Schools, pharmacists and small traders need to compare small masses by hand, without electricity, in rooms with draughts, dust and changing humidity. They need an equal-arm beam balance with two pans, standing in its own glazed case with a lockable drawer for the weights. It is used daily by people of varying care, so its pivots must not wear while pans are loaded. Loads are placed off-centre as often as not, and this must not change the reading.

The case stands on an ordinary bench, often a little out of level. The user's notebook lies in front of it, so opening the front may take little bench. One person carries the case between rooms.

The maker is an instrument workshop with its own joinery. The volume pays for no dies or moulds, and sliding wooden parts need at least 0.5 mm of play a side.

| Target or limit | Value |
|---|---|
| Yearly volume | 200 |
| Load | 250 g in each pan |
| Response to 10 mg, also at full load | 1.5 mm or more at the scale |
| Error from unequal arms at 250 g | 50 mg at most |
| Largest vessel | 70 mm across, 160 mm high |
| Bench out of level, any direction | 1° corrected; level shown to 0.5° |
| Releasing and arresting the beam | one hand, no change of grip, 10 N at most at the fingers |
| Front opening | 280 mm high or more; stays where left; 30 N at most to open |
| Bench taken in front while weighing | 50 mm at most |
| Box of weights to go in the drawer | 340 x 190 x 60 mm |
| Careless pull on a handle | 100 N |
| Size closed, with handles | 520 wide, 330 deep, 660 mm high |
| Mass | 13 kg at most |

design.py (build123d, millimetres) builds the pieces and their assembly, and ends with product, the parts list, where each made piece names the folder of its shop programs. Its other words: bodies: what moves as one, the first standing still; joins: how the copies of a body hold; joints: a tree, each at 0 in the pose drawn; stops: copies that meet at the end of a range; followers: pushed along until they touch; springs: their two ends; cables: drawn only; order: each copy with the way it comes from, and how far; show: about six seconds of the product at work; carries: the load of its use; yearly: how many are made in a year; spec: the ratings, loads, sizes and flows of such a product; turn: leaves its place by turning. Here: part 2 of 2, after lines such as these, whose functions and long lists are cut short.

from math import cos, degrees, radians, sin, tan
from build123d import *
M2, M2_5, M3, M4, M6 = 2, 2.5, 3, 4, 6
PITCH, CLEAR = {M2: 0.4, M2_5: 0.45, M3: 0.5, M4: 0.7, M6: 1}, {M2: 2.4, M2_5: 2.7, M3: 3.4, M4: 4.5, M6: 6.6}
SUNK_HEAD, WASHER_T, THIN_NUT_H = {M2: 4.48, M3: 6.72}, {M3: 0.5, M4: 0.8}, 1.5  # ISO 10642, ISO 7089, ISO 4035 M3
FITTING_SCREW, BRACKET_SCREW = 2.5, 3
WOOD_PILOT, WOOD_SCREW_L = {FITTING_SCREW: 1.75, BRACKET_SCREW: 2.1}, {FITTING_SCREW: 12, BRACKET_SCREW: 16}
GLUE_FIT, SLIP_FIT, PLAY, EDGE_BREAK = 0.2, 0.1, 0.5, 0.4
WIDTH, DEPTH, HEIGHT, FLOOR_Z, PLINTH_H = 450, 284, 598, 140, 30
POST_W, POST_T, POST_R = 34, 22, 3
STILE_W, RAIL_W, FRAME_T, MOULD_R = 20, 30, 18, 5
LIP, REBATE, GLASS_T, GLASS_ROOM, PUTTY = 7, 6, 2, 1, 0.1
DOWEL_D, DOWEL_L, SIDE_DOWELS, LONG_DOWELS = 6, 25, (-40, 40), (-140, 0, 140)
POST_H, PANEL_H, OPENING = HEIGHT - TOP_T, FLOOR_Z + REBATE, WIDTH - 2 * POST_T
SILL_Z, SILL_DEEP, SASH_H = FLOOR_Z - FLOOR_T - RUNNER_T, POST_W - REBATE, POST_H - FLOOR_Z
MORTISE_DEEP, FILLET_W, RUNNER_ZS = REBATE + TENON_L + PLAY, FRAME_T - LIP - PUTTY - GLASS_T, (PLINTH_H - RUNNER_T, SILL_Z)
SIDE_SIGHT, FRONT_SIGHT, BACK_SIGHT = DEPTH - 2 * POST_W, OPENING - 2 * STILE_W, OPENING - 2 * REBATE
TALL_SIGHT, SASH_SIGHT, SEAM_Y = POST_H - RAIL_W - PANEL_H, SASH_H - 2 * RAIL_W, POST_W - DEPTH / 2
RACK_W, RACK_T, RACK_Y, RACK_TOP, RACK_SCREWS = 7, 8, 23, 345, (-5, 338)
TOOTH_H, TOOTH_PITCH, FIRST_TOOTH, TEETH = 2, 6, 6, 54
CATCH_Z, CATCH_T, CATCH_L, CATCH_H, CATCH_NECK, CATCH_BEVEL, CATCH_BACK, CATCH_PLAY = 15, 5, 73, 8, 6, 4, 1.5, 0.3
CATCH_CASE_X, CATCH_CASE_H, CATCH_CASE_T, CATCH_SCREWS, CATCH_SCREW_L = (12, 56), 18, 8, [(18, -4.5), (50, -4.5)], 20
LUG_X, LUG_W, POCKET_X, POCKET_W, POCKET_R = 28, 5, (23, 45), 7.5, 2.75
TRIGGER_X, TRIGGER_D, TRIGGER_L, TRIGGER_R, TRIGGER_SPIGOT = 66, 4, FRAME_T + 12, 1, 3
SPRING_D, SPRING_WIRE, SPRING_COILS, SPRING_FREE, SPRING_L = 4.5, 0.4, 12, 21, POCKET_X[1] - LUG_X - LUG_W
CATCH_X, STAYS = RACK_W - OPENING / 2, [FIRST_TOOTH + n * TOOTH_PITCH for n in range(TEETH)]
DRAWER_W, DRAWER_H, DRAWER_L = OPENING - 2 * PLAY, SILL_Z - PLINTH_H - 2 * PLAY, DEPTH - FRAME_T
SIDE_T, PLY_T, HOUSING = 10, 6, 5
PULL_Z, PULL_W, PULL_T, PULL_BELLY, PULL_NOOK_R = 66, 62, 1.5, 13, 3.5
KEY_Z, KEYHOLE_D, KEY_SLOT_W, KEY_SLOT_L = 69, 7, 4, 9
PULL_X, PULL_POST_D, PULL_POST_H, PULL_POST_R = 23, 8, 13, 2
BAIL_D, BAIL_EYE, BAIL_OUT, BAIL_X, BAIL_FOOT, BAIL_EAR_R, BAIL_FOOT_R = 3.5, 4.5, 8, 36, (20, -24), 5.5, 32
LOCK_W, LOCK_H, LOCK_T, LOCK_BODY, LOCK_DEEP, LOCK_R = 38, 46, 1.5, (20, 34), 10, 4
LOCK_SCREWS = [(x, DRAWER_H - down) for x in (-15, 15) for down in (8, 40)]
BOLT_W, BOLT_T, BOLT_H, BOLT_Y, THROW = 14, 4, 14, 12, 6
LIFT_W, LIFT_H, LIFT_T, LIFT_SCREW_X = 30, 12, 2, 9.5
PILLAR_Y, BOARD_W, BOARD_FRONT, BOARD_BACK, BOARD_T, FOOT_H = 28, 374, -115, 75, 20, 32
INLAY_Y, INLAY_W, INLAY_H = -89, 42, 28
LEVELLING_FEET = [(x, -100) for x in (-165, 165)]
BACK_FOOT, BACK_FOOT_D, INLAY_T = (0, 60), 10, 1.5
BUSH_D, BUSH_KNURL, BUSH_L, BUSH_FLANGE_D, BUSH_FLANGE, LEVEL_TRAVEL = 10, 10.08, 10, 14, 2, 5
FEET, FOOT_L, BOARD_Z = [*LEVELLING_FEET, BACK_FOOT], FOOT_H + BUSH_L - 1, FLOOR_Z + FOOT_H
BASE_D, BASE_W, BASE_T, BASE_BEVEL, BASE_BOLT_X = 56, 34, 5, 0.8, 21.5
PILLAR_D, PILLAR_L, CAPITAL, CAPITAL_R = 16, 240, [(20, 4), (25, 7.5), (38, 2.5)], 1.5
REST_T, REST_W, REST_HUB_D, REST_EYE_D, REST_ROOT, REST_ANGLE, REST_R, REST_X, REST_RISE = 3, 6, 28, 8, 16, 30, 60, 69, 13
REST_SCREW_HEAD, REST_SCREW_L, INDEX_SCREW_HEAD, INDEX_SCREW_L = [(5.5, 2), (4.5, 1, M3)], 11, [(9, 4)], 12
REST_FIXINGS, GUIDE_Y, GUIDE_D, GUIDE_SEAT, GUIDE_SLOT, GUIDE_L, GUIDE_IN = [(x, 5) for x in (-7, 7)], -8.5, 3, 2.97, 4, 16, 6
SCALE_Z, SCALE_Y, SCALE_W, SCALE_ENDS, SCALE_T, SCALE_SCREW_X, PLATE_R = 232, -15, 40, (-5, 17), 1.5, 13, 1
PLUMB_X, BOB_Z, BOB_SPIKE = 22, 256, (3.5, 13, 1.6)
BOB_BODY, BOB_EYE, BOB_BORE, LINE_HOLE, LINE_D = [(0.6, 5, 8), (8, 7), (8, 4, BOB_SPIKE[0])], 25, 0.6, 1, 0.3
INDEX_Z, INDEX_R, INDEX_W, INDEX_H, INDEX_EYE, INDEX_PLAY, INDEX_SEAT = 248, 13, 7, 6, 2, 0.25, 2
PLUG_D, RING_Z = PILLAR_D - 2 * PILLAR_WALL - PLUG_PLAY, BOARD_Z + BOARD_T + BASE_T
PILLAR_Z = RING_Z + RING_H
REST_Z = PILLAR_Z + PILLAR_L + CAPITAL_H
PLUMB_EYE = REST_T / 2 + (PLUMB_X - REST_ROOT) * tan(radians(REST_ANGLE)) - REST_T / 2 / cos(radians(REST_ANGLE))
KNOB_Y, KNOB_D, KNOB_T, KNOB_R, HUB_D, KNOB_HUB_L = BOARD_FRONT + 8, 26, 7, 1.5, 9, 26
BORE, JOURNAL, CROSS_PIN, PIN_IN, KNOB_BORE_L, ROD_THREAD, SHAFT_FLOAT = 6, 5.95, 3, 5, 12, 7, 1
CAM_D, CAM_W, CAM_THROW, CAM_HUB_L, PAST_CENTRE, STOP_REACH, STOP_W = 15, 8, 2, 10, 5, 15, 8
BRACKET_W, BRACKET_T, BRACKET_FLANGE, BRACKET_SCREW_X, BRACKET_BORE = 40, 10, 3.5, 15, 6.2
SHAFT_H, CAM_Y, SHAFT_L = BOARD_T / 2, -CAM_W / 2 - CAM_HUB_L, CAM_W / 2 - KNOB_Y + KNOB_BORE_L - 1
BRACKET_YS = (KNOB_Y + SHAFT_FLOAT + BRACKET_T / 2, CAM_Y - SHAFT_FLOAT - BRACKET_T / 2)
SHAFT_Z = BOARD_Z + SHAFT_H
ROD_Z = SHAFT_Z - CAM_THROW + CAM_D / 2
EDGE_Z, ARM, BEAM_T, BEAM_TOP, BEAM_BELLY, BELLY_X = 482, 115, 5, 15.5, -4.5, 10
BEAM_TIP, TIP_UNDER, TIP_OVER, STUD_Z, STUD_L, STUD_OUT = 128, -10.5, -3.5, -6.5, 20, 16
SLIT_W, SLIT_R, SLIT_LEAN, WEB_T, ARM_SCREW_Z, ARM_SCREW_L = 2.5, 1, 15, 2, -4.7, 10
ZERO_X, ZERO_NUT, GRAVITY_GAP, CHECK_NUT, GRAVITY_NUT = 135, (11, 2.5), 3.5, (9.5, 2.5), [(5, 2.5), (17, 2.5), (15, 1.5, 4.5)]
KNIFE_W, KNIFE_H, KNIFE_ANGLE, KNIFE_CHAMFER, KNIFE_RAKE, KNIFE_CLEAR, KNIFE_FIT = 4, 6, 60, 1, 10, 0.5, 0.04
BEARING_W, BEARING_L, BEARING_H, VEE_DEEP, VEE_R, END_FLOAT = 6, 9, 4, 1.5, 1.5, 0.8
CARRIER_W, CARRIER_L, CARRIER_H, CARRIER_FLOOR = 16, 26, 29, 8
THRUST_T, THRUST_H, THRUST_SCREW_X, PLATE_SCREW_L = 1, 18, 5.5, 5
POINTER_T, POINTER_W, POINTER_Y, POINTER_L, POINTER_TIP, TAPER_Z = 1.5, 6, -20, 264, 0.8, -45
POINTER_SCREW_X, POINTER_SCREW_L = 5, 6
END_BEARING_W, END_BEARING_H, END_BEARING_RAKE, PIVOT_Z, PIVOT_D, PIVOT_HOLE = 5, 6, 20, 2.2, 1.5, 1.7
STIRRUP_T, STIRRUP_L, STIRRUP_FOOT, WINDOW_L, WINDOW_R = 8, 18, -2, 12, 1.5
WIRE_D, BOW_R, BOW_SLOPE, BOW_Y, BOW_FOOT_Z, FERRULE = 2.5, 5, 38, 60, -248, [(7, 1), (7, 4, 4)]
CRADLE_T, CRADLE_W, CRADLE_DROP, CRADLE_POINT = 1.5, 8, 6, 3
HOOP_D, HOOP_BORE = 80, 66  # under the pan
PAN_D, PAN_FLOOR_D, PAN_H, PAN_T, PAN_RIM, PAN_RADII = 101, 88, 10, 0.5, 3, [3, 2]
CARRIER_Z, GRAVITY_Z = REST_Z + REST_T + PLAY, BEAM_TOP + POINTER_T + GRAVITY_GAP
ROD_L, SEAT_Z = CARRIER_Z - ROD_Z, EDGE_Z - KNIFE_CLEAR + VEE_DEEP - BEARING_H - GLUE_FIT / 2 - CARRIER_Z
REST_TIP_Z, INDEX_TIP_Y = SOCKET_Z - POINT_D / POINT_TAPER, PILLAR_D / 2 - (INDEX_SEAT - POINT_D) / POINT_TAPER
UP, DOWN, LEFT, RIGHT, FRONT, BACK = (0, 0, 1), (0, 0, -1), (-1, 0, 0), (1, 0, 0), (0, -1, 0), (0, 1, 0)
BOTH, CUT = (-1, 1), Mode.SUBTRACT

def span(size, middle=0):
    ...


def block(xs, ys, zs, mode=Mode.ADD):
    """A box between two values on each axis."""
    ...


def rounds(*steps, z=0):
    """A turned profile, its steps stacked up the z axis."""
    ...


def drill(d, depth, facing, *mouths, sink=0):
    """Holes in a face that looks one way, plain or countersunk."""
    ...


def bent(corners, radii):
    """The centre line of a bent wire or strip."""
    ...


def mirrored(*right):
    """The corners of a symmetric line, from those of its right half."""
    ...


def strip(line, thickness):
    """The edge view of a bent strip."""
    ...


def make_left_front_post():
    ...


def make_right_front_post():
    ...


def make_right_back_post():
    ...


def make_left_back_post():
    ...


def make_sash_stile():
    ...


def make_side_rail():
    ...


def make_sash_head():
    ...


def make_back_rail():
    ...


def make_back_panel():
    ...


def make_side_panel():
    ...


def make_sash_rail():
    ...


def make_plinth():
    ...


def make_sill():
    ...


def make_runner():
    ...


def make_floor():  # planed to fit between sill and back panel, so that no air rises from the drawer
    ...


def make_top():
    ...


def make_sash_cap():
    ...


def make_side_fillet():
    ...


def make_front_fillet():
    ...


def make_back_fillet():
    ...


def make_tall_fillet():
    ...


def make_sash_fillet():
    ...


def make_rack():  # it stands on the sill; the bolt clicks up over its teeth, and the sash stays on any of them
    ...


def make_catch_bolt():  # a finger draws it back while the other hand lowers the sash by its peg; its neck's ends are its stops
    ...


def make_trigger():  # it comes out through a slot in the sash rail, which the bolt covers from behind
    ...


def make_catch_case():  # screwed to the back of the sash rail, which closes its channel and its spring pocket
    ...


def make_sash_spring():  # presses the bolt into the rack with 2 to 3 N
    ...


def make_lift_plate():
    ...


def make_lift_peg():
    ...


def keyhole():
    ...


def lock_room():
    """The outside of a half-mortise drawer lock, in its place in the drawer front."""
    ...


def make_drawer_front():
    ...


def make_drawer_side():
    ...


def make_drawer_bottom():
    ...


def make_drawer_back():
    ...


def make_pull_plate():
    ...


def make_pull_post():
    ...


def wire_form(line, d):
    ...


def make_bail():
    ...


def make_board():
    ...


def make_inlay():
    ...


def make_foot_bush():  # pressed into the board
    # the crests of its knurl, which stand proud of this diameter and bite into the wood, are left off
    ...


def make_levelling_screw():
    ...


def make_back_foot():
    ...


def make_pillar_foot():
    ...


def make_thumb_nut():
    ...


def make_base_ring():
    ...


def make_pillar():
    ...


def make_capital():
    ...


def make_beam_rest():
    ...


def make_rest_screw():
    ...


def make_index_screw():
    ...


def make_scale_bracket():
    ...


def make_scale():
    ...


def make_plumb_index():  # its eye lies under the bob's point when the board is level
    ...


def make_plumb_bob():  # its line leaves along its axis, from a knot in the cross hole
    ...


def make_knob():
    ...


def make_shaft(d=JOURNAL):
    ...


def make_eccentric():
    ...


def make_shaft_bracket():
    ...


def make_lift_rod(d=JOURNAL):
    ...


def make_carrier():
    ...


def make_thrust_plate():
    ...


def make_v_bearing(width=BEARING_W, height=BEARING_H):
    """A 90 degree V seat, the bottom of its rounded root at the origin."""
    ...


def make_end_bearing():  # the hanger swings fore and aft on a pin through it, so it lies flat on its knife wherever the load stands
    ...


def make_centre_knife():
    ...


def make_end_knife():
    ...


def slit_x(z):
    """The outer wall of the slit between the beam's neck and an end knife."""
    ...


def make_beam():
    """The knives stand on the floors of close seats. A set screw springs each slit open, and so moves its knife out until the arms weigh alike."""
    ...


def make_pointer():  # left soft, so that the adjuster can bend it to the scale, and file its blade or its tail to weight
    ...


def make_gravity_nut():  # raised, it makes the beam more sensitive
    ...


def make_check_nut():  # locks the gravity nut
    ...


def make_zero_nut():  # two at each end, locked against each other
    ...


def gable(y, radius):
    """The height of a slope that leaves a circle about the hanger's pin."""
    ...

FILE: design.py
def make_stirrup():  # a saddle in the bow's peak; the ends of its window keep the bearing on the knife
    radius, half = BOW_R - WIRE_D / 2, STIRRUP_L / 2
    with BuildPart() as p:
        with BuildSketch() as outline:
            Polygon(*mirrored((half, STIRRUP_FOOT), (half, gable(half, radius))), (0, gable(0, radius)), align=None)
            fillet(outline.vertices().sort_by(Axis.Y)[-1], radius)
        extrude(amount=STIRRUP_T / 2, both=True)
        with BuildSketch(Plane.XZ):
            RectangleRounded(WINDOW_L, END_BEARING_W + 2 * SLIP_FIT, WINDOW_R)
        extrude(amount=STIRRUP_L, both=True, mode=CUT)
        drill(PIVOT_D, STIRRUP_T, UP, (0, PIVOT_Z, STIRRUP_T / 2))
    return p.part

def bow_line():
    foot, shoulder, *right = mirrored((BOW_Y, gable(BOW_Y, BOW_R)), (BOW_Y, BOW_FOOT_Z - CRADLE_T - 1))
    return bent([foot, shoulder, (0, gable(0, BOW_R)), *right], BOW_R)


def make_bow():  # its long legs spring into the cradle's holes, which set their spacing and are close for the solder
    return wire_form(bow_line(), WIRE_D)


def make_ferrule():
    with BuildPart() as p:
        rounds(*FERRULE)
        Hole((WIRE_D + SLIP_FIT) / 2)
    return p.part


def cradle_line():
    low, high, foot_x = -CRADLE_DROP - CRADLE_T / 2, -CRADLE_T / 2, PAN_FLOOR_D / 2 + 1
    return bent(mirrored((foot_x, low), (foot_x + CRADLE_DROP, high), (BOW_Y + CRADLE_W, high)), 1.5 * CRADLE_T)


def make_cradle():
    with BuildPart() as p:
        with BuildSketch(Plane.XZ):
            add(strip(cradle_line(), CRADLE_T))
        extrude(amount=CRADLE_W / 2, both=True)
        ends = p.edges().filter_by(Axis.Z).group_by(Axis.X)
        chamfer(ends[0] + ends[-1], CRADLE_POINT)
        rounds((HOOP_D, CRADLE_T), z=-CRADLE_DROP - CRADLE_T)
        Hole(HOOP_BORE / 2)
        drill(WIRE_D + SLIP_FIT, CRADLE_T, UP, *mirrored((BOW_Y, 0)))
    return p.part


def pan_line():
    low, high = PAN_T / 2, PAN_H - PAN_T / 2
    return bent([(0, low), (PAN_FLOOR_D / 2, low), (PAN_D / 2 - PAN_RIM, high), (PAN_D / 2, high)], PAN_RADII)


def make_pan():  # pans and hangers are paired by weight; the zero nuts take up the rest
    with BuildPart() as p:
        with BuildSketch(Plane.XZ):
            add(strip(pan_line(), PAN_T))
        revolve(axis=Axis.Z)
    return p.part


# Bought parts

def turned(*steps, z=0, bore=0):
    with BuildPart() as p:
        rounds(*steps, z=z)
        if bore:
            Hole(bore / 2)
    return p.part


def screw(d, length, head_d, head_h):
    return turned((d, length), (head_d, 0.45 * head_h), (head_d, 0.55 * head_h, 0.6 * head_d), z=-length)


def sunk_screw(d, length):
    head_h = (SUNK_HEAD[d] - d) / 2
    return turned((d, length - head_h), (d, head_h, SUNK_HEAD[d]), z=-length)


def wood_screw(d, length):
    return turned((0.2, 1.2 * d, d), (d, length - 1.7 * d), (d, d / 2, 2 * d), z=-length)


def spring_pin(d, length):  # as squeezed in its hole, without its slit
    return turned((d, length), bore=0.6 * d)


def hexagon(flats, height, d, length=0):
    """A bolt, or without a length a nut."""
    with BuildPart() as p:
        with BuildSketch():
            RegularPolygon(flats / 2, 6, major_radius=False)
        extrude(amount=height)
        if length:
            rounds((d, length), z=-length)
        else:
            Hole(d / 2)
    return p.part


def pane(width, height):
    lap = 2 * (REBATE - GLASS_ROOM)
    with BuildPart() as p:
        block(span(width + lap), (-GLASS_T, 0), span(height + lap))
    return p.part


def make_lock_bolt(play=0):
    with BuildPart() as p:
        block(span(BOLT_W + play), span(BOLT_T + play, BOLT_Y), (DRAWER_H - BOLT_H, DRAWER_H))
    return p.part


def make_lock():
    with BuildPart() as p:
        add(lock_room())
        add(make_lock_bolt(2 * SLIP_FIT), mode=CUT)
        with BuildSketch(Plane.XZ), Locations((0, KEY_Z)):
            add(keyhole())
        extrude(amount=LOCK_T - FRAME_T, mode=CUT)
        drill(CLEAR[FITTING_SCREW], LOCK_T, BACK, *[(x, FRAME_T, z) for x, z in LOCK_SCREWS], sink=2 * FITTING_SCREW)
    return p.part


def make_key():  # it lies in the drawer
    with BuildPart() as p:
        with BuildSketch():
            Circle(9)
            Polygon((0, -1.5), (42, -1.5), (42, 8), (36, 8), (36, 1.5), (0, 1.5), align=None)
            Circle(6, mode=CUT)
        extrude(amount=3)
    return p.part


# The four walls, each seen from outside: left, right, back, front
SIDES = [Rot(Z=angle) * Pos(0, -WIDTH / 2) for angle in (-90, 90)]
REAR, FACE = [Rot(Z=angle) * Pos(0, -DEPTH / 2) for angle in (180, 0)]
DOWELS = [(wall * Pos(x, POST_T / 2)).position for wall in SIDES for x in SIDE_DOWELS]
DOWELS += [(wall * Pos(x, FRAME_T / 2)).position for wall in (REAR, FACE) for x in LONG_DOWELS]
# The beam's set screws stand square to its slits
ARM_SCREWS = [Rot(Z=angle) * Pos(slit_x(ARM_SCREW_Z), 0, ARM_SCREW_Z) * Rot(Y=-90 - SLIT_LEAN) * Pos(0, 0, ARM_SCREW_L) for angle in (180, 0)]

if __name__ == "__main__":
    sash, drawer = FACE * Pos(0, 0, FLOOR_Z), FACE * Pos(0, 0, PLINTH_H)

    overhead, below, outward, inward, across = Pos(0, 0, POST_H) * Rot(Y=180), Rot(X=180), Rot(X=90), Rot(X=-90), Rot(Z=-90)
    windows = [wall * Pos(0, FRAME_T - FILLET_W, PANEL_H + TALL_SIGHT / 2) for wall in (*SIDES, REAR)] + [sash * Pos(0, FRAME_T - FILLET_W, SASH_H / 2)]
    sights = [(SIDE_SIGHT, TALL_SIGHT), (SIDE_SIGHT, TALL_SIGHT), (BACK_SIGHT, TALL_SIGHT), (FRONT_SIGHT, SASH_SIGHT)]
    fillets = [(length, window * Rot(Y=angle) * Pos(0, 0, other / 2)) for window, (w, h) in zip(windows, sights)
               for angle, length, other in ((0, w, h), (180, w, h), (90, h, w), (270, h, w))]
    catch, rack = [sash * Pos(CATCH_X, y, CATCH_Z) * outward for y in (FRAME_T, RACK_Y)]
    lift, pull = sash * Pos(0, 0, RAIL_W / 2) * outward, drawer * Pos(0, 0, PULL_Z) * outward
    pillar = Pos(0, PILLAR_Y, 0)

    board, beam, carrier = pillar * Pos(0, 0, BOARD_Z), pillar * Pos(0, 0, EDGE_Z), pillar * Pos(0, 0, CARRIER_Z)
    shaft = pillar * Pos(0, 0, SHAFT_Z) * outward * Rot(Z=PAST_CENTRE - 90)
    dial = pillar * Pos(0, SCALE_Y, SCALE_Z) * outward
    thrusts = [carrier * Rot(Z=angle) * Pos(0, -CARRIER_L / 2, CARRIER_H - THRUST_H / 2) * outward for angle in (0, 180)]
    hangers = [beam * Pos(s * ARM, 0, 0) for s in BOTH]
    studs = [beam * Pos(0, 0, STUD_Z) * Rot(Y=90 * s) for s in BOTH]
    bolts = [board * Pos(s * BASE_BOLT_X, 0) * below for s in BOTH]
    pull_screws = [drawer * Pos(s * PULL_X, FRAME_T, PULL_Z) * inward for s in BOTH]
    panel_pin, plate_screw = turned((1.2, 15), (2, 0.4), z=-15), screw(M2, PLATE_SCREW_L, 4, 1.6)
    fitting_screw, bracket_screw = [wood_screw(d, WOOD_SCREW_L[d]) for d in (FITTING_SCREW, BRACKET_SCREW)]
    catch_screw, stud = wood_screw(FITTING_SCREW, CATCH_SCREW_L), turned((M2_5, STUD_L), z=-STUD_L)

    assembly = Compound(children=[
        SIDES[0] * Pos(-SIDE_SIGHT / 2, 0) * make_left_back_post(),  # Left back post-1
        SIDES[0] * Pos(SIDE_SIGHT / 2, 0) * make_left_front_post(),  # Left front post-1
        SIDES[1] * Pos(-SIDE_SIGHT / 2, 0) * make_right_front_post(),  # Right front post-1
        SIDES[1] * Pos(SIDE_SIGHT / 2, 0) * make_right_back_post(),  # Right back post-1
        *[wall * make_side_panel() for wall in SIDES],  # Side panel
        *[wall * overhead * make_side_rail() for wall in SIDES],  # Side rail
        *[wall * Pos(0, POST_T - HOUSING, z) * make_runner() for wall in SIDES for z in RUNNER_ZS],  # Runner
        REAR * make_back_panel(),  # Back panel-1
        REAR * overhead * make_back_rail(),  # Back rail-1
        FACE * make_plinth(),  # Plinth-1
        FACE * Pos(0, 0, SILL_Z) * make_sill(),  # Sill-1
        FACE * Pos(0, SILL_DEEP, FLOOR_Z) * make_floor(),  # Floor-1
        Pos(0, 0, POST_H) * make_top(),  # Top-1
        *[Pos(at.X, at.Y, POST_H - DOWEL_L / 2) * turned((DOWEL_D, DOWEL_L)) for at in DOWELS],  # Dowel
        *[window * pane(SIDE_SIGHT, TALL_SIGHT) for window in windows[:2]],  # Side pane
        windows[2] * pane(BACK_SIGHT, TALL_SIGHT),  # Back pane-1
        windows[3] * pane(FRONT_SIGHT, SASH_SIGHT),  # Sash pane-1
        *[place * make_side_fillet() for length, place in fillets if length == SIDE_SIGHT],  # Side fillet
        *[place * make_back_fillet() for length, place in fillets if length == BACK_SIGHT],  # Back fillet
        *[place * make_front_fillet() for length, place in fillets if length == FRONT_SIGHT],  # Front fillet
        *[place * make_tall_fillet() for length, place in fillets if length == TALL_SIGHT],  # Tall fillet
        *[place * make_sash_fillet() for length, place in fillets if length == SASH_SIGHT],  # Sash fillet
        *[place * Pos(s * length / 3, FILLET_W / 2) * Rot(Y=180) * panel_pin for length, place in fillets for s in BOTH],  # Panel pin
        sash * Pos(-FRONT_SIGHT / 2, 0, SASH_H) * Rot(Y=180) * make_sash_stile(),  # Sash stile-1
        sash * Pos(FRONT_SIGHT / 2, 0) * make_sash_stile(),  # Sash stile-2
        sash * make_sash_rail(),  # Sash rail-1
        FACE * overhead * make_sash_head(),  # Sash head-1
        Pos(0, 0, POST_H) * make_sash_cap(),  # Sash cap-1
        lift * make_lift_plate(),  # Lift plate-1
        lift * Pos(0, 0, LIFT_T) * make_lift_peg(),  # Lift peg-1
        *[lift * Pos(s * LIFT_SCREW_X, 0, LIFT_T) * fitting_screw for s in BOTH],  # Fitting screw
        catch * make_catch_case(),  # Catch case-1
        catch * Pos(0, 0, -CATCH_PLAY / 2) * make_catch_bolt(),  # Catch bolt-1
        catch * Pos(TRIGGER_X, CATCH_NECK / 2, -CATCH_PLAY / 2) * make_trigger(),  # Trigger-1
        catch * Pos(LUG_X + LUG_W, -LUG_W / 2, -(CATCH_T + CATCH_PLAY) / 2) * Rot(Y=90) * make_sash_spring(),  # Sash spring-1
        *[catch * Pos(*at, -CATCH_CASE_T) * below * catch_screw for at in CATCH_SCREWS],  # Catch screw
        rack * make_rack(),  # Rack-1
        *[rack * Pos(0, rise) * Rot(Y=90) * catch_screw for rise in RACK_SCREWS],  # Catch screw

        drawer * make_drawer_front(),  # Drawer front-1
        *[drawer * Pos(s * DRAWER_W / 2, (DRAWER_L + PLY_T) / 2) * Rot(Z=90 * s) * make_drawer_side() for s in BOTH],  # Drawer side
        drawer * Pos(0, FRAME_T - PLY_T, PLY_T) * make_drawer_bottom(),  # Drawer bottom-1
        drawer * Pos(0, DRAWER_L - PLY_T, 2 * PLY_T) * outward * make_drawer_back(),  # Drawer back-1
        drawer * make_lock(),  # Lock-1
        drawer * make_lock_bolt(),  # Lock bolt-1
        *[drawer * Pos(x, FRAME_T, z) * inward * fitting_screw for x, z in LOCK_SCREWS],  # Fitting screw
        drawer * Pos(0, DRAWER_L / 3, 2 * PLY_T) * make_key(),  # Key-1
        pull * make_pull_plate(),  # Pull plate-1
        *[pull * Pos(s * PULL_X, 0, PULL_T) * across * make_pull_post() for s in BOTH],  # Pull post
        pull * Pos(0, 0, PULL_T + BAIL_OUT) * make_bail(),  # Bail-1
        *[place * turned((7, WASHER_T[M3]), bore=3.2) for place in pull_screws],  # Pull washer
        *[place * Pos(0, 0, WASHER_T[M3]) * screw(M3, 20, 5.6, 2.4) for place in pull_screws],  # Pull screw

        board * make_board(),  # Board-1
        board * Pos(0, INLAY_Y, BOARD_T - INLAY_T) * make_inlay(),  # Inlay-1
        *[board * Pos(at) * make_foot_bush() for at in FEET],  # Foot bush
        *[board * Pos(*at, -FOOT_H) * make_levelling_screw() for at in LEVELLING_FEET],  # Levelling screw
        board * Pos(*BACK_FOOT, -FOOT_H) * make_back_foot(),  # Back foot-1
        board * Pos(0, 0, BOARD_T) * make_pillar_foot(),  # Pillar foot-1
        *[place * turned((9, WASHER_T[M4]), bore=4.3) for place in bolts],  # Foot washer
        *[place * Pos(0, 0, WASHER_T[M4]) * hexagon(7, 2.8, M4, 35) for place in bolts],  # Foot bolt
        *[pillar * Pos(s * BASE_BOLT_X, 0, RING_Z) * make_thumb_nut() for s in BOTH],  # Thumb nut
        pillar * Pos(0, 0, RING_Z) * make_base_ring(),  # Base ring-1
        pillar * Pos(0, 0, PILLAR_Z) * make_pillar(),  # Pillar-1
        pillar * Pos(0, 0, REST_Z) * make_capital(),  # Capital-1
        pillar * Pos(0, GUIDE_Y, REST_Z - GUIDE_IN) * turned((GUIDE_D, GUIDE_L)),  # Guide pin-1
        pillar * Pos(0, 0, REST_Z) * make_beam_rest(),  # Beam rest-1
        *[pillar * Pos(*at, REST_Z + REST_T) * sunk_screw(M3, 8) for at in REST_FIXINGS],  # Capital screw
        *[beam * Pos(s * REST_X, 0, REST_TIP_Z) * make_rest_screw() for s in BOTH],  # Rest screw
        *[pillar * Pos(s * REST_X, 0, REST_Z + REST_RISE - THIN_NUT_H) * hexagon(5.5, THIN_NUT_H, M3) for s in BOTH],  # Lock nut
        pillar * Pos(0, 0, SCALE_Z) * make_scale_bracket(),  # Scale bracket-1
        dial * sunk_screw(M3, 10),  # Pillar screw-1
        dial * make_scale(),  # Scale-1
        *[dial * Pos(s * SCALE_SCREW_X, 0, SCALE_T) * plate_screw for s in BOTH],  # Plate screw
        pillar * Pos(0, INDEX_PLAY, INDEX_Z) * make_plumb_index(),  # Plumb index-1
        pillar * Pos(0, INDEX_TIP_Y, INDEX_Z + INDEX_H / 2) * outward * make_index_screw(),  # Index screw-1
        pillar * Pos(PLUMB_X, 0, BOB_Z) * make_plumb_bob(),  # Plumb bob-1

        *[board * Pos(0, y, SHAFT_H) * outward * make_shaft_bracket() for y in BRACKET_YS],  # Shaft bracket
        *[board * Pos(s * BRACKET_SCREW_X, y, -BRACKET_FLANGE) * below * bracket_screw for y in BRACKET_YS for s in BOTH],  # Bracket screw
        shaft * make_shaft(),  # Shaft-1
        shaft * make_eccentric(),  # Eccentric-1
        shaft * Pos(0, STOP_REACH, -CAM_Y - PIN_IN) * outward * spring_pin(CROSS_PIN, 20),  # Stop pin-1
        shaft * Pos(0, 0, -KNOB_Y) * make_knob(),  # Knob-1
        shaft * Pos(0, 5, PIN_IN - KNOB_Y) * outward * spring_pin(CROSS_PIN, 10),  # Knob pin-1
        pillar * Pos(0, 0, ROD_Z) * make_lift_rod(),  # Lift rod-1
        carrier * make_carrier(),  # Carrier-1
        *[beam * Pos(0, s * (CARRIER_L - BEARING_L) / 2, -KNIFE_CLEAR) * make_v_bearing() for s in BOTH],  # V bearing
        *[place * make_thrust_plate() for place in thrusts],  # Thrust plate
        *[place * Pos(s * THRUST_SCREW_X, 0, THRUST_T) * plate_screw for place in thrusts for s in BOTH],  # Plate screw

        beam * make_beam(),  # Beam-1
        beam * make_centre_knife(),  # Centre knife-1
        *[place * Rot(Y=180) * make_end_knife() for place in hangers],  # End knife
        *[beam * place * turned((M2, ARM_SCREW_L), z=-ARM_SCREW_L) for place in ARM_SCREWS],  # Arm screw
        *[place * Pos(0, 0, BEAM_TIP + STUD_OUT) * stud for place in studs],  # Stud
        *[place * Pos(0, 0, ZERO_X + n * ZERO_NUT[1]) * make_zero_nut() for place in studs for n in range(2)],  # Zero nut
        beam * Pos(0, 0, BEAM_TOP + STUD_OUT) * stud,  # Stud-3
        beam * Pos(0, 0, BEAM_TOP) * across * make_pointer(),  # Pointer-1
        *[beam * Pos(s * POINTER_SCREW_X, 0, BEAM_TOP + POINTER_T) * sunk_screw(M2, POINTER_SCREW_L) for s in BOTH],  # Pointer screw
        beam * Pos(0, 0, GRAVITY_Z) * make_check_nut(),  # Check nut-1
        beam * Pos(0, 0, GRAVITY_Z + CHECK_NUT[1]) * make_gravity_nut(),  # Gravity nut-1
        *[place * Rot(Y=180) * make_end_bearing() for place in hangers],  # End bearing
        *[place * Pos(-STIRRUP_T / 2, 0, PIVOT_Z) * Rot(Y=90) * spring_pin(PIVOT_D, STIRRUP_T) for place in hangers],  # Hanger pin
        *[place * across * outward * make_stirrup() for place in hangers],  # Stirrup
        *[place * across * outward * make_bow() for place in hangers],  # Bow
        *[place * Pos(0, s * BOW_Y, BOW_FOOT_Z) * make_ferrule() for place in hangers for s in BOTH],  # Ferrule
        *[place * Pos(0, 0, BOW_FOOT_Z) * across * make_cradle() for place in hangers],  # Cradle
        *[place * Pos(0, 0, BOW_FOOT_Z - CRADLE_DROP) * make_pan() for place in hangers],  # Pan
    ])


def made(material, finish, *names, **words):
    return {name: {"folder": name.lower().replace(" ", "_"), "material": material, "finish": finish, **words} for name in names}


def thread(male, d, start, end):
    return {"male": male, "d": d, "pitch": PITCH[d], "from": start, "to": end}


def copies(name, first=1, last=2):
    return [f"{name}-{n}" for n in range(first, last + 1)]


def put(names, way=UP, travel=40):
    return {"put": [names] if isinstance(names, str) else names, "from": way, "travel": travel}


def lead(name, *path):
    return {"put": [name], "path": path}


def group(name, *steps):
    return {"group": name, "steps": steps}


def joint(body, kind, on, at, axis, **words):
    return {"name": body, "type": kind, "on": on, "moves": body, "at": at, "axis": axis, **words}


def nut_joint(body, at, axis, back, off, **words):
    return joint(body, "screw", "beam", at, axis, pitch=PITCH[M2_5], range=[-back * NUT_TURN, off * NUT_TURN], comes_out=off > 0, **words)


def joined(how, firsts, seconds):
    return [[a, b, how] for a in firsts for b in seconds]

# Each glazed frame: its rails, its stiles, its pane, its fillets, the way to its right and the way inward
FRAMES = {
    "left side": (["Side panel-1", "Side rail-1"], ["Left back post-1", "Left front post-1"], "Side pane-1",
                  copies("Side fillet") + copies("Tall fillet"), FRONT, RIGHT),
    "right side": (["Side panel-2", "Side rail-2"], ["Right front post-1", "Right back post-1"], "Side pane-2",
                   copies("Side fillet", 3, 4) + copies("Tall fillet", 3, 4), BACK, LEFT),
    "back": (["Back panel-1", "Back rail-1"], ["Right back post-1", "Left back post-1"], "Back pane-1",
             copies("Back fillet") + copies("Tall fillet", 5, 6), LEFT, FRONT),
    "sash frame": (["Sash rail-1", "Sash head-1"], copies("Sash stile"), "Sash pane-1",
                   copies("Front fillet") + copies("Sash fillet"), RIGHT, BACK),
}


def glue_up(frame):
    rails, stiles, glass, strips, right, inside = FRAMES[frame]
    return group(frame, put(stiles[0]), put(rails, right), put(stiles[1], right))


def glaze(frame):
    rails, stiles, glass, strips, right, inside = FRAMES[frame]
    first = 8 * list(FRAMES).index(frame) + 1
    return [lead(glass, Vector(inside) * 40, (0, DEPTH if inside == BACK else -DEPTH, 0)), put(strips[:2], inside), put(strips[2:], inside),
            *[put(copies("Panel pin", first + 2 * n, first + 2 * n + 1), way) for n, way in enumerate((DOWN, UP, -Vector(right), right))]]

def hanger(n):
    return [f"Bow-{n}", f"Stirrup-{n}", *copies("Ferrule", 2 * n - 1, 2 * n), f"Cradle-{n}", f"Hanger pin-{n}", f"Pan-{n}"]


KNOB_TURN, RISE = 180 + 2 * PAST_CENTRE, 2 * CAM_THROW - KNIFE_CLEAR
TILT, NUT_TURN = degrees(RISE / REST_X), 360 / PITCH[M2_5]
SPRING_AT = Vector(CATCH_X + LUG_X + LUG_W, FRAME_T + (CATCH_T + CATCH_PLAY - DEPTH) / 2, FLOOR_Z + CATCH_Z - LUG_W / 2)
STAINED, BROWNED, BRONZED, BLACKENED = "#68240f mahogany", "#5c4420 brass", "#6a5c48 brass", "blackened brass"
product = {
    "name": "Beam balance in a glazed case",
    "yearly": 200,
    "pieces": {
        **made("mahogany", STAINED, "Left front post", "Right front post", "Left back post", "Right back post", "Side panel",
               "Side rail", "Back panel", "Back rail", "Plinth", "Sill", "Top", "Side fillet", "Back fillet", "Front fillet", "Tall fillet",
               "Sash fillet", "Sash stile", "Sash rail", "Sash head", "Sash cap", "Drawer front"),
        **made("mahogany", "mahogany", "Drawer side"),
        # the plywood is faced with mahogany
        **made("plywood", STAINED, "Floor"), **made("plywood", "mahogany", "Drawer bottom", "Drawer back"),
        **made("beech", "beech", "Runner"),
        **made("oak", "#c4782c oak", "Board"),
        **made("maple", "#e49a40 maple", "Inlay"),
        **made("spring steel", "blackened steel", "Sash spring", "Thrust plate"),
        **made("steel DC01", "blackened steel", "Pointer"),
        **made("tool steel O1", "steel", "V bearing", "End bearing", "Centre knife", "End knife"),
        **made("free-cutting steel 11SMnPb30", "steel", "Shaft"),
        **made("free-cutting steel 11SMnPb30", "steel", "Lift rod", threads=[thread(True, M4, (0, 0, ROD_L), (0, 0, ROD_L + ROD_THREAD))]),
        **made("brass C360", BLACKENED, "Carrier", threads=[thread(False, M4, (0, 0, 0), (0, 0, CARRIER_FLOOR))]),
        **made("brass C360", "brass", "Foot bush", threads=[thread(False, M6, (0, 0, -BUSH_FLANGE), (0, 0, BUSH_L))]),
        **made("brass C360", BRONZED, "Levelling screw", threads=[thread(True, M6, (0, 0, FOOT_H - LEVEL_TRAVEL), (0, 0, FOOT_L))]),
        **made("brass C360", BRONZED, "Back foot", threads=[thread(True, M6, (0, 0, FOOT_H), (0, 0, FOOT_L))]),
        **made("brass C360", "brass", "Rest screw", threads=[thread(True, M3, (0, 0, -2), (0, 0, 1 - REST_SCREW_L))]),
        **made("brass C360", "brass", "Index screw", threads=[thread(True, M3, (0, 0, -2), (0, 0, 1 - INDEX_SCREW_L))]),
        **made("brass C260", BLACKENED, "Beam rest",
               threads=[thread(False, M3, (s * REST_X, 0, REST_RISE), (s * REST_X, 0, REST_RISE + REST_T)) for s in BOTH]),
        **made("brass C260", "brass", "Plumb index", threads=[thread(False, M3, (0, INDEX_R, INDEX_H / 2), (0, PILLAR_D / 2, INDEX_H / 2))]),
        **made("brass C360", "brass", "Shaft bracket", "Eccentric", "Base ring", "Capital", "Plumb bob", "Zero nut", "Catch case"),
        **made("brass C260", "brass", "Pillar", "Scale bracket", "Rack", "Catch bolt"),
        **made("brass C360", BROWNED, "Beam", "Ferrule", "Pillar foot", "Thumb nut", "Gravity nut", "Check nut"),
        **made("brass C260", BROWNED, "Stirrup", "Bow", "Cradle"),
        **made("brass C360", BRONZED, "Lift peg", "Trigger", "Pull plate", "Pull post", "Knob"),
        **made("brass C260", BRONZED, "Lift plate", "Bail"),
        **made("brass C260", "nickel", "Pan"),
        **made("acrylic", "#e8d09c plastic", "Scale"),
        **{name: {"bought": "float glass 2 mm, cut to size", "material": "glass", "finish": "clear"} for name in ("Side pane", "Back pane", "Sash pane")},
        **{name: {"bought": "half-mortise drawer lock 38 mm", "material": "brass", "finish": BLACKENED} for name in ("Lock", "Lock bolt")},
        "Key": {"bought": "key of the drawer lock", "material": "steel", "finish": "steel"},
        "Dowel": {"bought": "fluted beech dowel 6 x 25", "material": "beech", "finish": "beech"},
        **{name: {"bought": f"spring pin ISO 8752 {size}", "material": "spring steel", "finish": "blackened steel"}
           for name, size in {"Stop pin": "3 x 20", "Knob pin": "3 x 10", "Hanger pin": "1.5 x 8"}.items()},
        "Panel pin": {"bought": "brass nail 1.2 x 15", "material": "brass", "finish": BROWNED},
        **{name: {"bought": size, "finish": "#6a5c48 steel"} for name, size in {
            "Fitting screw": "WOOD 2.5x12", "Plate screw": "ISO7045 M2x5", "Lock nut": "ISO4035 M3", "Stud": "ROD M2.5x20",
            "Arm screw": "ISO4026 M2x10", "Pointer screw": "ISO10642 M2x6", "Catch screw": "WOOD 2.5x20"}.items()},
        **{name: {"bought": size} for name, size in {
            "Bracket screw": "WOOD 3x16", "Pull washer": "ISO7089 M3", "Pull screw": "ISO7045 M3x20", "Foot washer": "ISO7089 M4",
            "Foot bolt": "ISO4017 M4x35", "Guide pin": "ISO2338 3x16", "Capital screw": "ISO10642 M3x8", "Pillar screw": "ISO10642 M3x10"}.items()},
    },
    "bodies": {
        # the board, which stands loose on its three feet, counts with the case, as do the settings that the maker locks
        "case": ["Floor-1"],
        "sash": ["Sash rail-1", "Sash head-1", *copies("Sash stile"), "Sash pane-1", *FRAMES["sash frame"][3], *copies("Panel pin", 25, 32),
                 "Sash cap-1", *copies("Dowel", 8, 10), "Lift plate-1", "Lift peg-1", *copies("Fitting screw"),
                 "Catch case-1", "Sash spring-1", *copies("Catch screw")],
        "catch": ["Catch bolt-1", "Trigger-1"],
        "drawer": ["Drawer front-1", *copies("Drawer side"), "Drawer bottom-1", "Drawer back-1", "Lock-1", *copies("Fitting screw", 3, 6),
                   "Key-1", "Pull plate-1", *copies("Pull post"), *copies("Pull washer"), *copies("Pull screw")],
        "bail": ["Bail-1"],
        "bolt": ["Lock bolt-1"],
        "shaft": ["Shaft-1", "Eccentric-1", "Stop pin-1", "Knob-1", "Knob pin-1"],
        "rod": ["Lift rod-1", "Carrier-1", *copies("V bearing"), *copies("Thrust plate"), *copies("Plate screw", 3, 6)],
        "beam": ["Beam-1", "Centre knife-1", *copies("End knife"), *copies("Stud", 1, 3), "Pointer-1", *copies("Pointer screw"), *copies("Arm screw")],
        "left bearing": ["End bearing-1"], "left hanger": hanger(1), "right bearing": ["End bearing-2"], "right hanger": hanger(2),
        "left zero nuts": copies("Zero nut"), "right zero nuts": copies("Zero nut", 3, 4), "check nut": ["Check nut-1"], "gravity nut": ["Gravity nut-1"],
        "left foot": ["Levelling screw-1"], "right foot": ["Levelling screw-2"],
        "bob": ["Plumb bob-1"],
    },
    "joins": [
        *[join for rails, stiles, *_ in FRAMES.values() for join in joined("glue", rails, stiles)],
        # the panes lie on a bed of putty, which sets to glass and wood, behind their pinned fillets
        *[join for rails, stiles, glass, *_ in FRAMES.values() for join in joined("glue", [glass], rails + stiles)],
        *joined("glue", ["Side panel-1"], copies("Runner")), *joined("glue", ["Side panel-2"], copies("Runner", 3, 4)),
        *joined("glue", ["Plinth-1", "Sill-1"], ["Left front post-1", "Right front post-1"]), *joined("glue", ["Floor-1"], ["Runner-2", "Runner-4"]),
        *joined("glue", copies("Dowel"), ["Side rail-1", "Top-1"]), *joined("glue", copies("Dowel", 3, 4), ["Side rail-2", "Top-1"]),
        *joined("glue", copies("Dowel", 5, 7), ["Back rail-1", "Top-1"]), *joined("glue", copies("Dowel", 8, 10), ["Sash head-1", "Sash cap-1"]),
        *joined("glue", ["Drawer front-1", "Drawer back-1", "Drawer bottom-1"], copies("Drawer side")),
        ["Inlay-1", "Board-1", "glue"], ["Key-1", "Drawer bottom-1", "rests"], ["Back foot-1", "Floor-1", "rests"],
        ["Lift peg-1", "Lift plate-1", "solder"], ["Trigger-1", "Catch bolt-1", "solder"], ["Pillar-1", "Capital-1", "solder"], *joined("solder", ["Base ring-1"], ["Pillar foot-1", "Pillar-1"]),
        *joined("press", copies("Foot bush", 1, 3), ["Board-1"]), ["Guide pin-1", "Capital-1", "press"],
        *joined("press", ["Stop pin-1"], ["Shaft-1", "Eccentric-1"]), *joined("press", ["Knob pin-1"], ["Shaft-1", "Knob-1"]),
        # cement locks the studs and knives, and beds the centre bearings, which a gauge holds in line; the load presses them into their seats
        *joined("glue", ["Centre knife-1", *copies("End knife"), *copies("Stud", 1, 3)], ["Beam-1"]), *joined("glue", copies("V bearing"), ["Carrier-1"]),
        *[join for bow, *brass, pin, pan in map(hanger, (1, 2))
          for join in (*joined("solder", [bow], brass), [pin, brass[0], "press"], [pan, brass[-1], "rests"])],
    ],
    "joints": [
        joint("sash", "slide", "case", (0, FRAME_T / 2 - DEPTH / 2, FLOOR_Z), UP, range=[0, SASH_H], comes_out=True,
              holds_by=["Catch bolt-1", "Rack-1"]),
        joint("catch", "slide", "sash", SPRING_AT, RIGHT, range=[-TOOTH_H, CATCH_BACK]),
        joint("drawer", "slide", "case", (0, 0, PLINTH_H), FRONT, range=[0, DRAWER_L], comes_out=True),
        joint("bail", "hinge", "drawer", (0, -DEPTH / 2 - PULL_T - BAIL_OUT, PLINTH_H + PULL_Z), LEFT, slack=True),
        # the key throws the bolt through the lock's levers
        joint("bolt", "slide", "drawer", (0, BOLT_Y - DEPTH / 2, SILL_Z), UP, range=[0, THROW], holds_by=["Lock-1", "Lock bolt-1"]),
        joint("shaft", "hinge", "case", (0, PILLAR_Y, SHAFT_Z), BACK, range=[0, KNOB_TURN]),
        joint("rod", "slide", "case", (0, PILLAR_Y, ROD_Z), UP, range=[0, 2 * CAM_THROW]),
        # the beam lies on the rest screws until the rising bearings take it, and then rocks on its knife
        joint("beam", "turn-slide", "case", (0, PILLAR_Y, EDGE_Z), UP, about=BACK, range={"slide": [0, RISE], "turn": [-TILT, TILT]},
              after={"shaft": KNOB_TURN}, lifts_off=True, holds_by="load"),
        *[item for side, s, at in zip(("left", "right"), BOTH, FEET) for item in (
            # a hanger could swing a little further, until its pan met pillar or glass
            joint(f"{side} bearing", "hinge", "beam", (s * ARM, PILLAR_Y, EDGE_Z), BACK, range=[-9, 9], lifts_off=True, holds_by="load"),
            joint(f"{side} hanger", "hinge", f"{side} bearing", (s * ARM, PILLAR_Y, EDGE_Z + PIVOT_Z), RIGHT, range=[-7, 7], holds_by="load"),
            # the two nuts are slackened, run one by one and jammed again
            nut_joint(f"{side} zero nuts", (s * ZERO_X, PILLAR_Y, EDGE_Z + STUD_Z), (s, 0, 0), ZERO_X - BEAM_TIP, BEAM_TIP + STUD_OUT - ZERO_X),
            # a foot also screws out as far as in, and it is the board that tilts while the foot stays on the floor
            joint(f"{side} foot", "screw", "case", (at[0], PILLAR_Y + at[1], BOARD_Z), UP, pitch=PITCH[M6], range=[0, 360 * LEVEL_TRAVEL / PITCH[M6]]))],
        nut_joint("check nut", (0, PILLAR_Y, EDGE_Z + GRAVITY_Z), UP, GRAVITY_GAP, 0),
        nut_joint("gravity nut", (0, PILLAR_Y, EDGE_Z + GRAVITY_Z + CHECK_NUT[1]), UP, GRAVITY_GAP, BEAM_TOP + STUD_OUT - GRAVITY_Z - CHECK_NUT[1],
                  after={"check nut": -GRAVITY_GAP * NUT_TURN}),
        joint("bob", "ball", "case", (PLUMB_X, PILLAR_Y, REST_Z + PLUMB_EYE), UP, slack=True),
    ],
    "stops": [
        {"joint": "sash", "at": 0, "between": ["Sash rail-1", "Sill-1"]},
        {"joint": "catch", "at": CATCH_BACK, "between": ["Catch bolt-1", "Catch case-1"]},
        {"joint": "drawer", "at": 0, "between": ["Drawer side-1", "Back panel-1"]},
        *[{"joint": "shaft", "at": at, "between": ["Stop pin-1", "Board-1"]} for at in (0, KNOB_TURN)],
    ],
    "followers": [
        {"joint": "rod", "between": ["Lift rod-1", "Eccentric-1"], "toward": -1},
        {"joint": "beam.slide", "between": ["Centre knife-1", "V bearing-1"], "toward": -1},
        {"joint": "catch", "between": ["Catch bolt-1", "Rack-1"], "toward": -1},
    ],
    "springs": [{"copy": "Sash spring-1", "from": ["catch", SPRING_AT], "to": ["sash", SPRING_AT + (SPRING_L, 0, 0)]}],
    "cables": [{"d": LINE_D, "finish": "white cotton", "through": [["case", (PLUMB_X, PILLAR_Y, REST_Z + PLUMB_EYE), DOWN],
                                                                   ["bob", (PLUMB_X, PILLAR_Y, BOB_Z + BOB_EYE), DOWN]]}],
    "order": [
        glue_up("left side"), glue_up("right side"),
        put("@left side"), put(copies("Runner"), RIGHT), put(["Back panel-1", "Back rail-1", "Plinth-1", "Sill-1"], RIGHT),
        put("@right side", RIGHT), put(copies("Runner", 3, 4), LEFT), put("Floor-1", UP, SASH_H + 20), put(copies("Dowel", 1, 7)), put("Top-1"),
        *glaze("left side"), *glaze("right side"), *glaze("back"), put("Rack-1", RIGHT), put(copies("Catch screw", 3, 4), RIGHT),
        group("pull", put("Bail-1"), put("Pull post-1", RIGHT, 12), put("Pull post-2", LEFT, 12)),
        group("drawer", put("Drawer front-1"), put("Drawer side-1", LEFT), put("Drawer side-2", RIGHT), put(["Lock-1", "Lock bolt-1"], BACK),
              put(copies("Fitting screw", 3, 6), BACK), put("Pull plate-1", FRONT), put("@pull", FRONT), put(copies("Pull washer"), BACK),
              put(copies("Pull screw"), BACK), put("Drawer bottom-1", BACK, DRAWER_L), put("Drawer back-1", UP, DRAWER_H), put("Key-1", UP, DRAWER_H)),
        put("@drawer", FRONT, DEPTH),
        group("pillar", put("Pillar foot-1"), put("Base ring-1"), put("Pillar-1"), put("Plumb index-1", UP, PILLAR_L), put("Capital-1"),
              put("Index screw-1", BACK), put("Guide pin-1"), put("Beam rest-1"), put(copies("Capital screw")), put(copies("Lock nut"), DOWN),
              put(copies("Rest screw"), DOWN),
              put("Scale bracket-1", FRONT), put("Pillar screw-1", FRONT), put("Scale-1", FRONT), put(copies("Plate screw"), FRONT)),
        group("shaft", put("Shaft-1"), put("Shaft bracket-1", FRONT), put("Shaft bracket-2", BACK), put("Eccentric-1", BACK), put("Knob-1", FRONT),
              put(["Stop pin-1", "Knob pin-1"], (cos(radians(PAST_CENTRE)), 0, sin(radians(PAST_CENTRE))))),
        group("rod", put("Carrier-1"), put("Lift rod-1", DOWN), put(copies("V bearing")), put("Thrust plate-1", FRONT),
              put(copies("Plate screw", 3, 4), FRONT), put("Thrust plate-2", BACK), put(copies("Plate screw", 5, 6), BACK)),
        group("beam", put("Beam-1"), put("Centre knife-1", DOWN), put(copies("End knife")), put("Stud-3"), put("Pointer-1"),
              *[put(name, Plane(place).z_dir, 15) for name, place in zip(copies("Arm screw"), ARM_SCREWS)],
              put(copies("Pointer screw")), put("Check nut-1"), put("Gravity nut-1"), *[put(name, LEFT) for name in ("Stud-1", *copies("Zero nut"))],
              *[put(name, RIGHT) for name in ("Stud-2", *copies("Zero nut", 3, 4))]),
        *[group(f"hanger {n}", put(bow), put(stirrup, DOWN), put(ferrules, DOWN), put(cradle, DOWN), put(f"End bearing-{n}", DOWN), put(pin, LEFT))
          for n, (bow, stirrup, *ferrules, cradle, pin, pan) in enumerate(map(hanger, (1, 2)), 1)],
        group("balance", put("Board-1"), put("Inlay-1"), put(copies("Foot bush", 1, 3), DOWN), put([*copies("Levelling screw"), "Back foot-1"], DOWN),
              put("@pillar"), put(copies("Foot washer"), DOWN), put(copies("Foot bolt"), DOWN), put(copies("Thumb nut"), UP, 12),
              put("@shaft", DOWN), put(copies("Bracket screw", 1, 4), DOWN), put("@rod", UP, 300), put("Plumb bob-1", RIGHT), put("@beam"),
              *[lead(f"@hanger {n}", (0, 0, 8), (s * 90, 0, 0)) for n, s in enumerate(BOTH, 1)],
              *[lead(f"Pan-{n}", (0, 0, 15), (s * 130, 0, 0)) for n, s in enumerate(BOTH, 1)]),
        lead("@balance", (0, 0, 5), (0, -DEPTH - 20, 0)),
        group("lift", put("Lift plate-1"), put("Lift peg-1", FRONT)),
        group("catch", put("Catch bolt-1"), put("Trigger-1", FRONT), put("Catch case-1", BACK), put("Sash spring-1", FRONT)),
        glue_up("sash frame"),
        group("sash", put("@sash frame"), *glaze("sash frame"), put(copies("Dowel", 8, 10)), put("Sash cap-1"),
              put("@catch", BACK), put(copies("Catch screw"), BACK), put("@lift", FRONT), put(copies("Fitting screw"), FRONT)),
        put("@sash", UP, SASH_H + 20),  # with its bolt held back
    ],
    "show": [
        {"move": {"sash": STAYS[42]}, "seconds": 1.2},
        {"move": {"catch": -TOOTH_H}, "seconds": 0.1},
        {"move": {"bail": 70, "drawer": 130}, "seconds": 0.8},
        {"move": {"bail": 0, "shaft": KNOB_TURN}, "seconds": 1},
        *[{"move": {"beam.turn": tilt, "left bearing": -tilt, "right bearing": -tilt}, "seconds": 0.7} for tilt in (2.6, -2.4, 1.5, 0)],
        {"move": {"shaft": 0, "drawer": 0, "catch": CATCH_BACK}, "seconds": 0.8},
        {"move": {"sash": 0}, "seconds": 0.8},
        {"move": {"catch": 0}, "seconds": 0.1},
    ],
    "carries": [{"on": [pan], "newtons": 2.5} for pan in copies("Pan")],
    "spec": {"size": [460, 310, 600], "work": [{"drive": "shaft", "by": "finger", "out": "rod", "travel": 2 * CAM_THROW, "newtons": 10}],
             "loads": [{"joint": "shaft", "newton_metres": 1.5},
                       *[{"on": copy, "newtons": 100, "way": way} for copy, way in (("Lift peg-1", DOWN), ("Bail-1", DOWN), ("Lock bolt-1", BACK))]]},
}
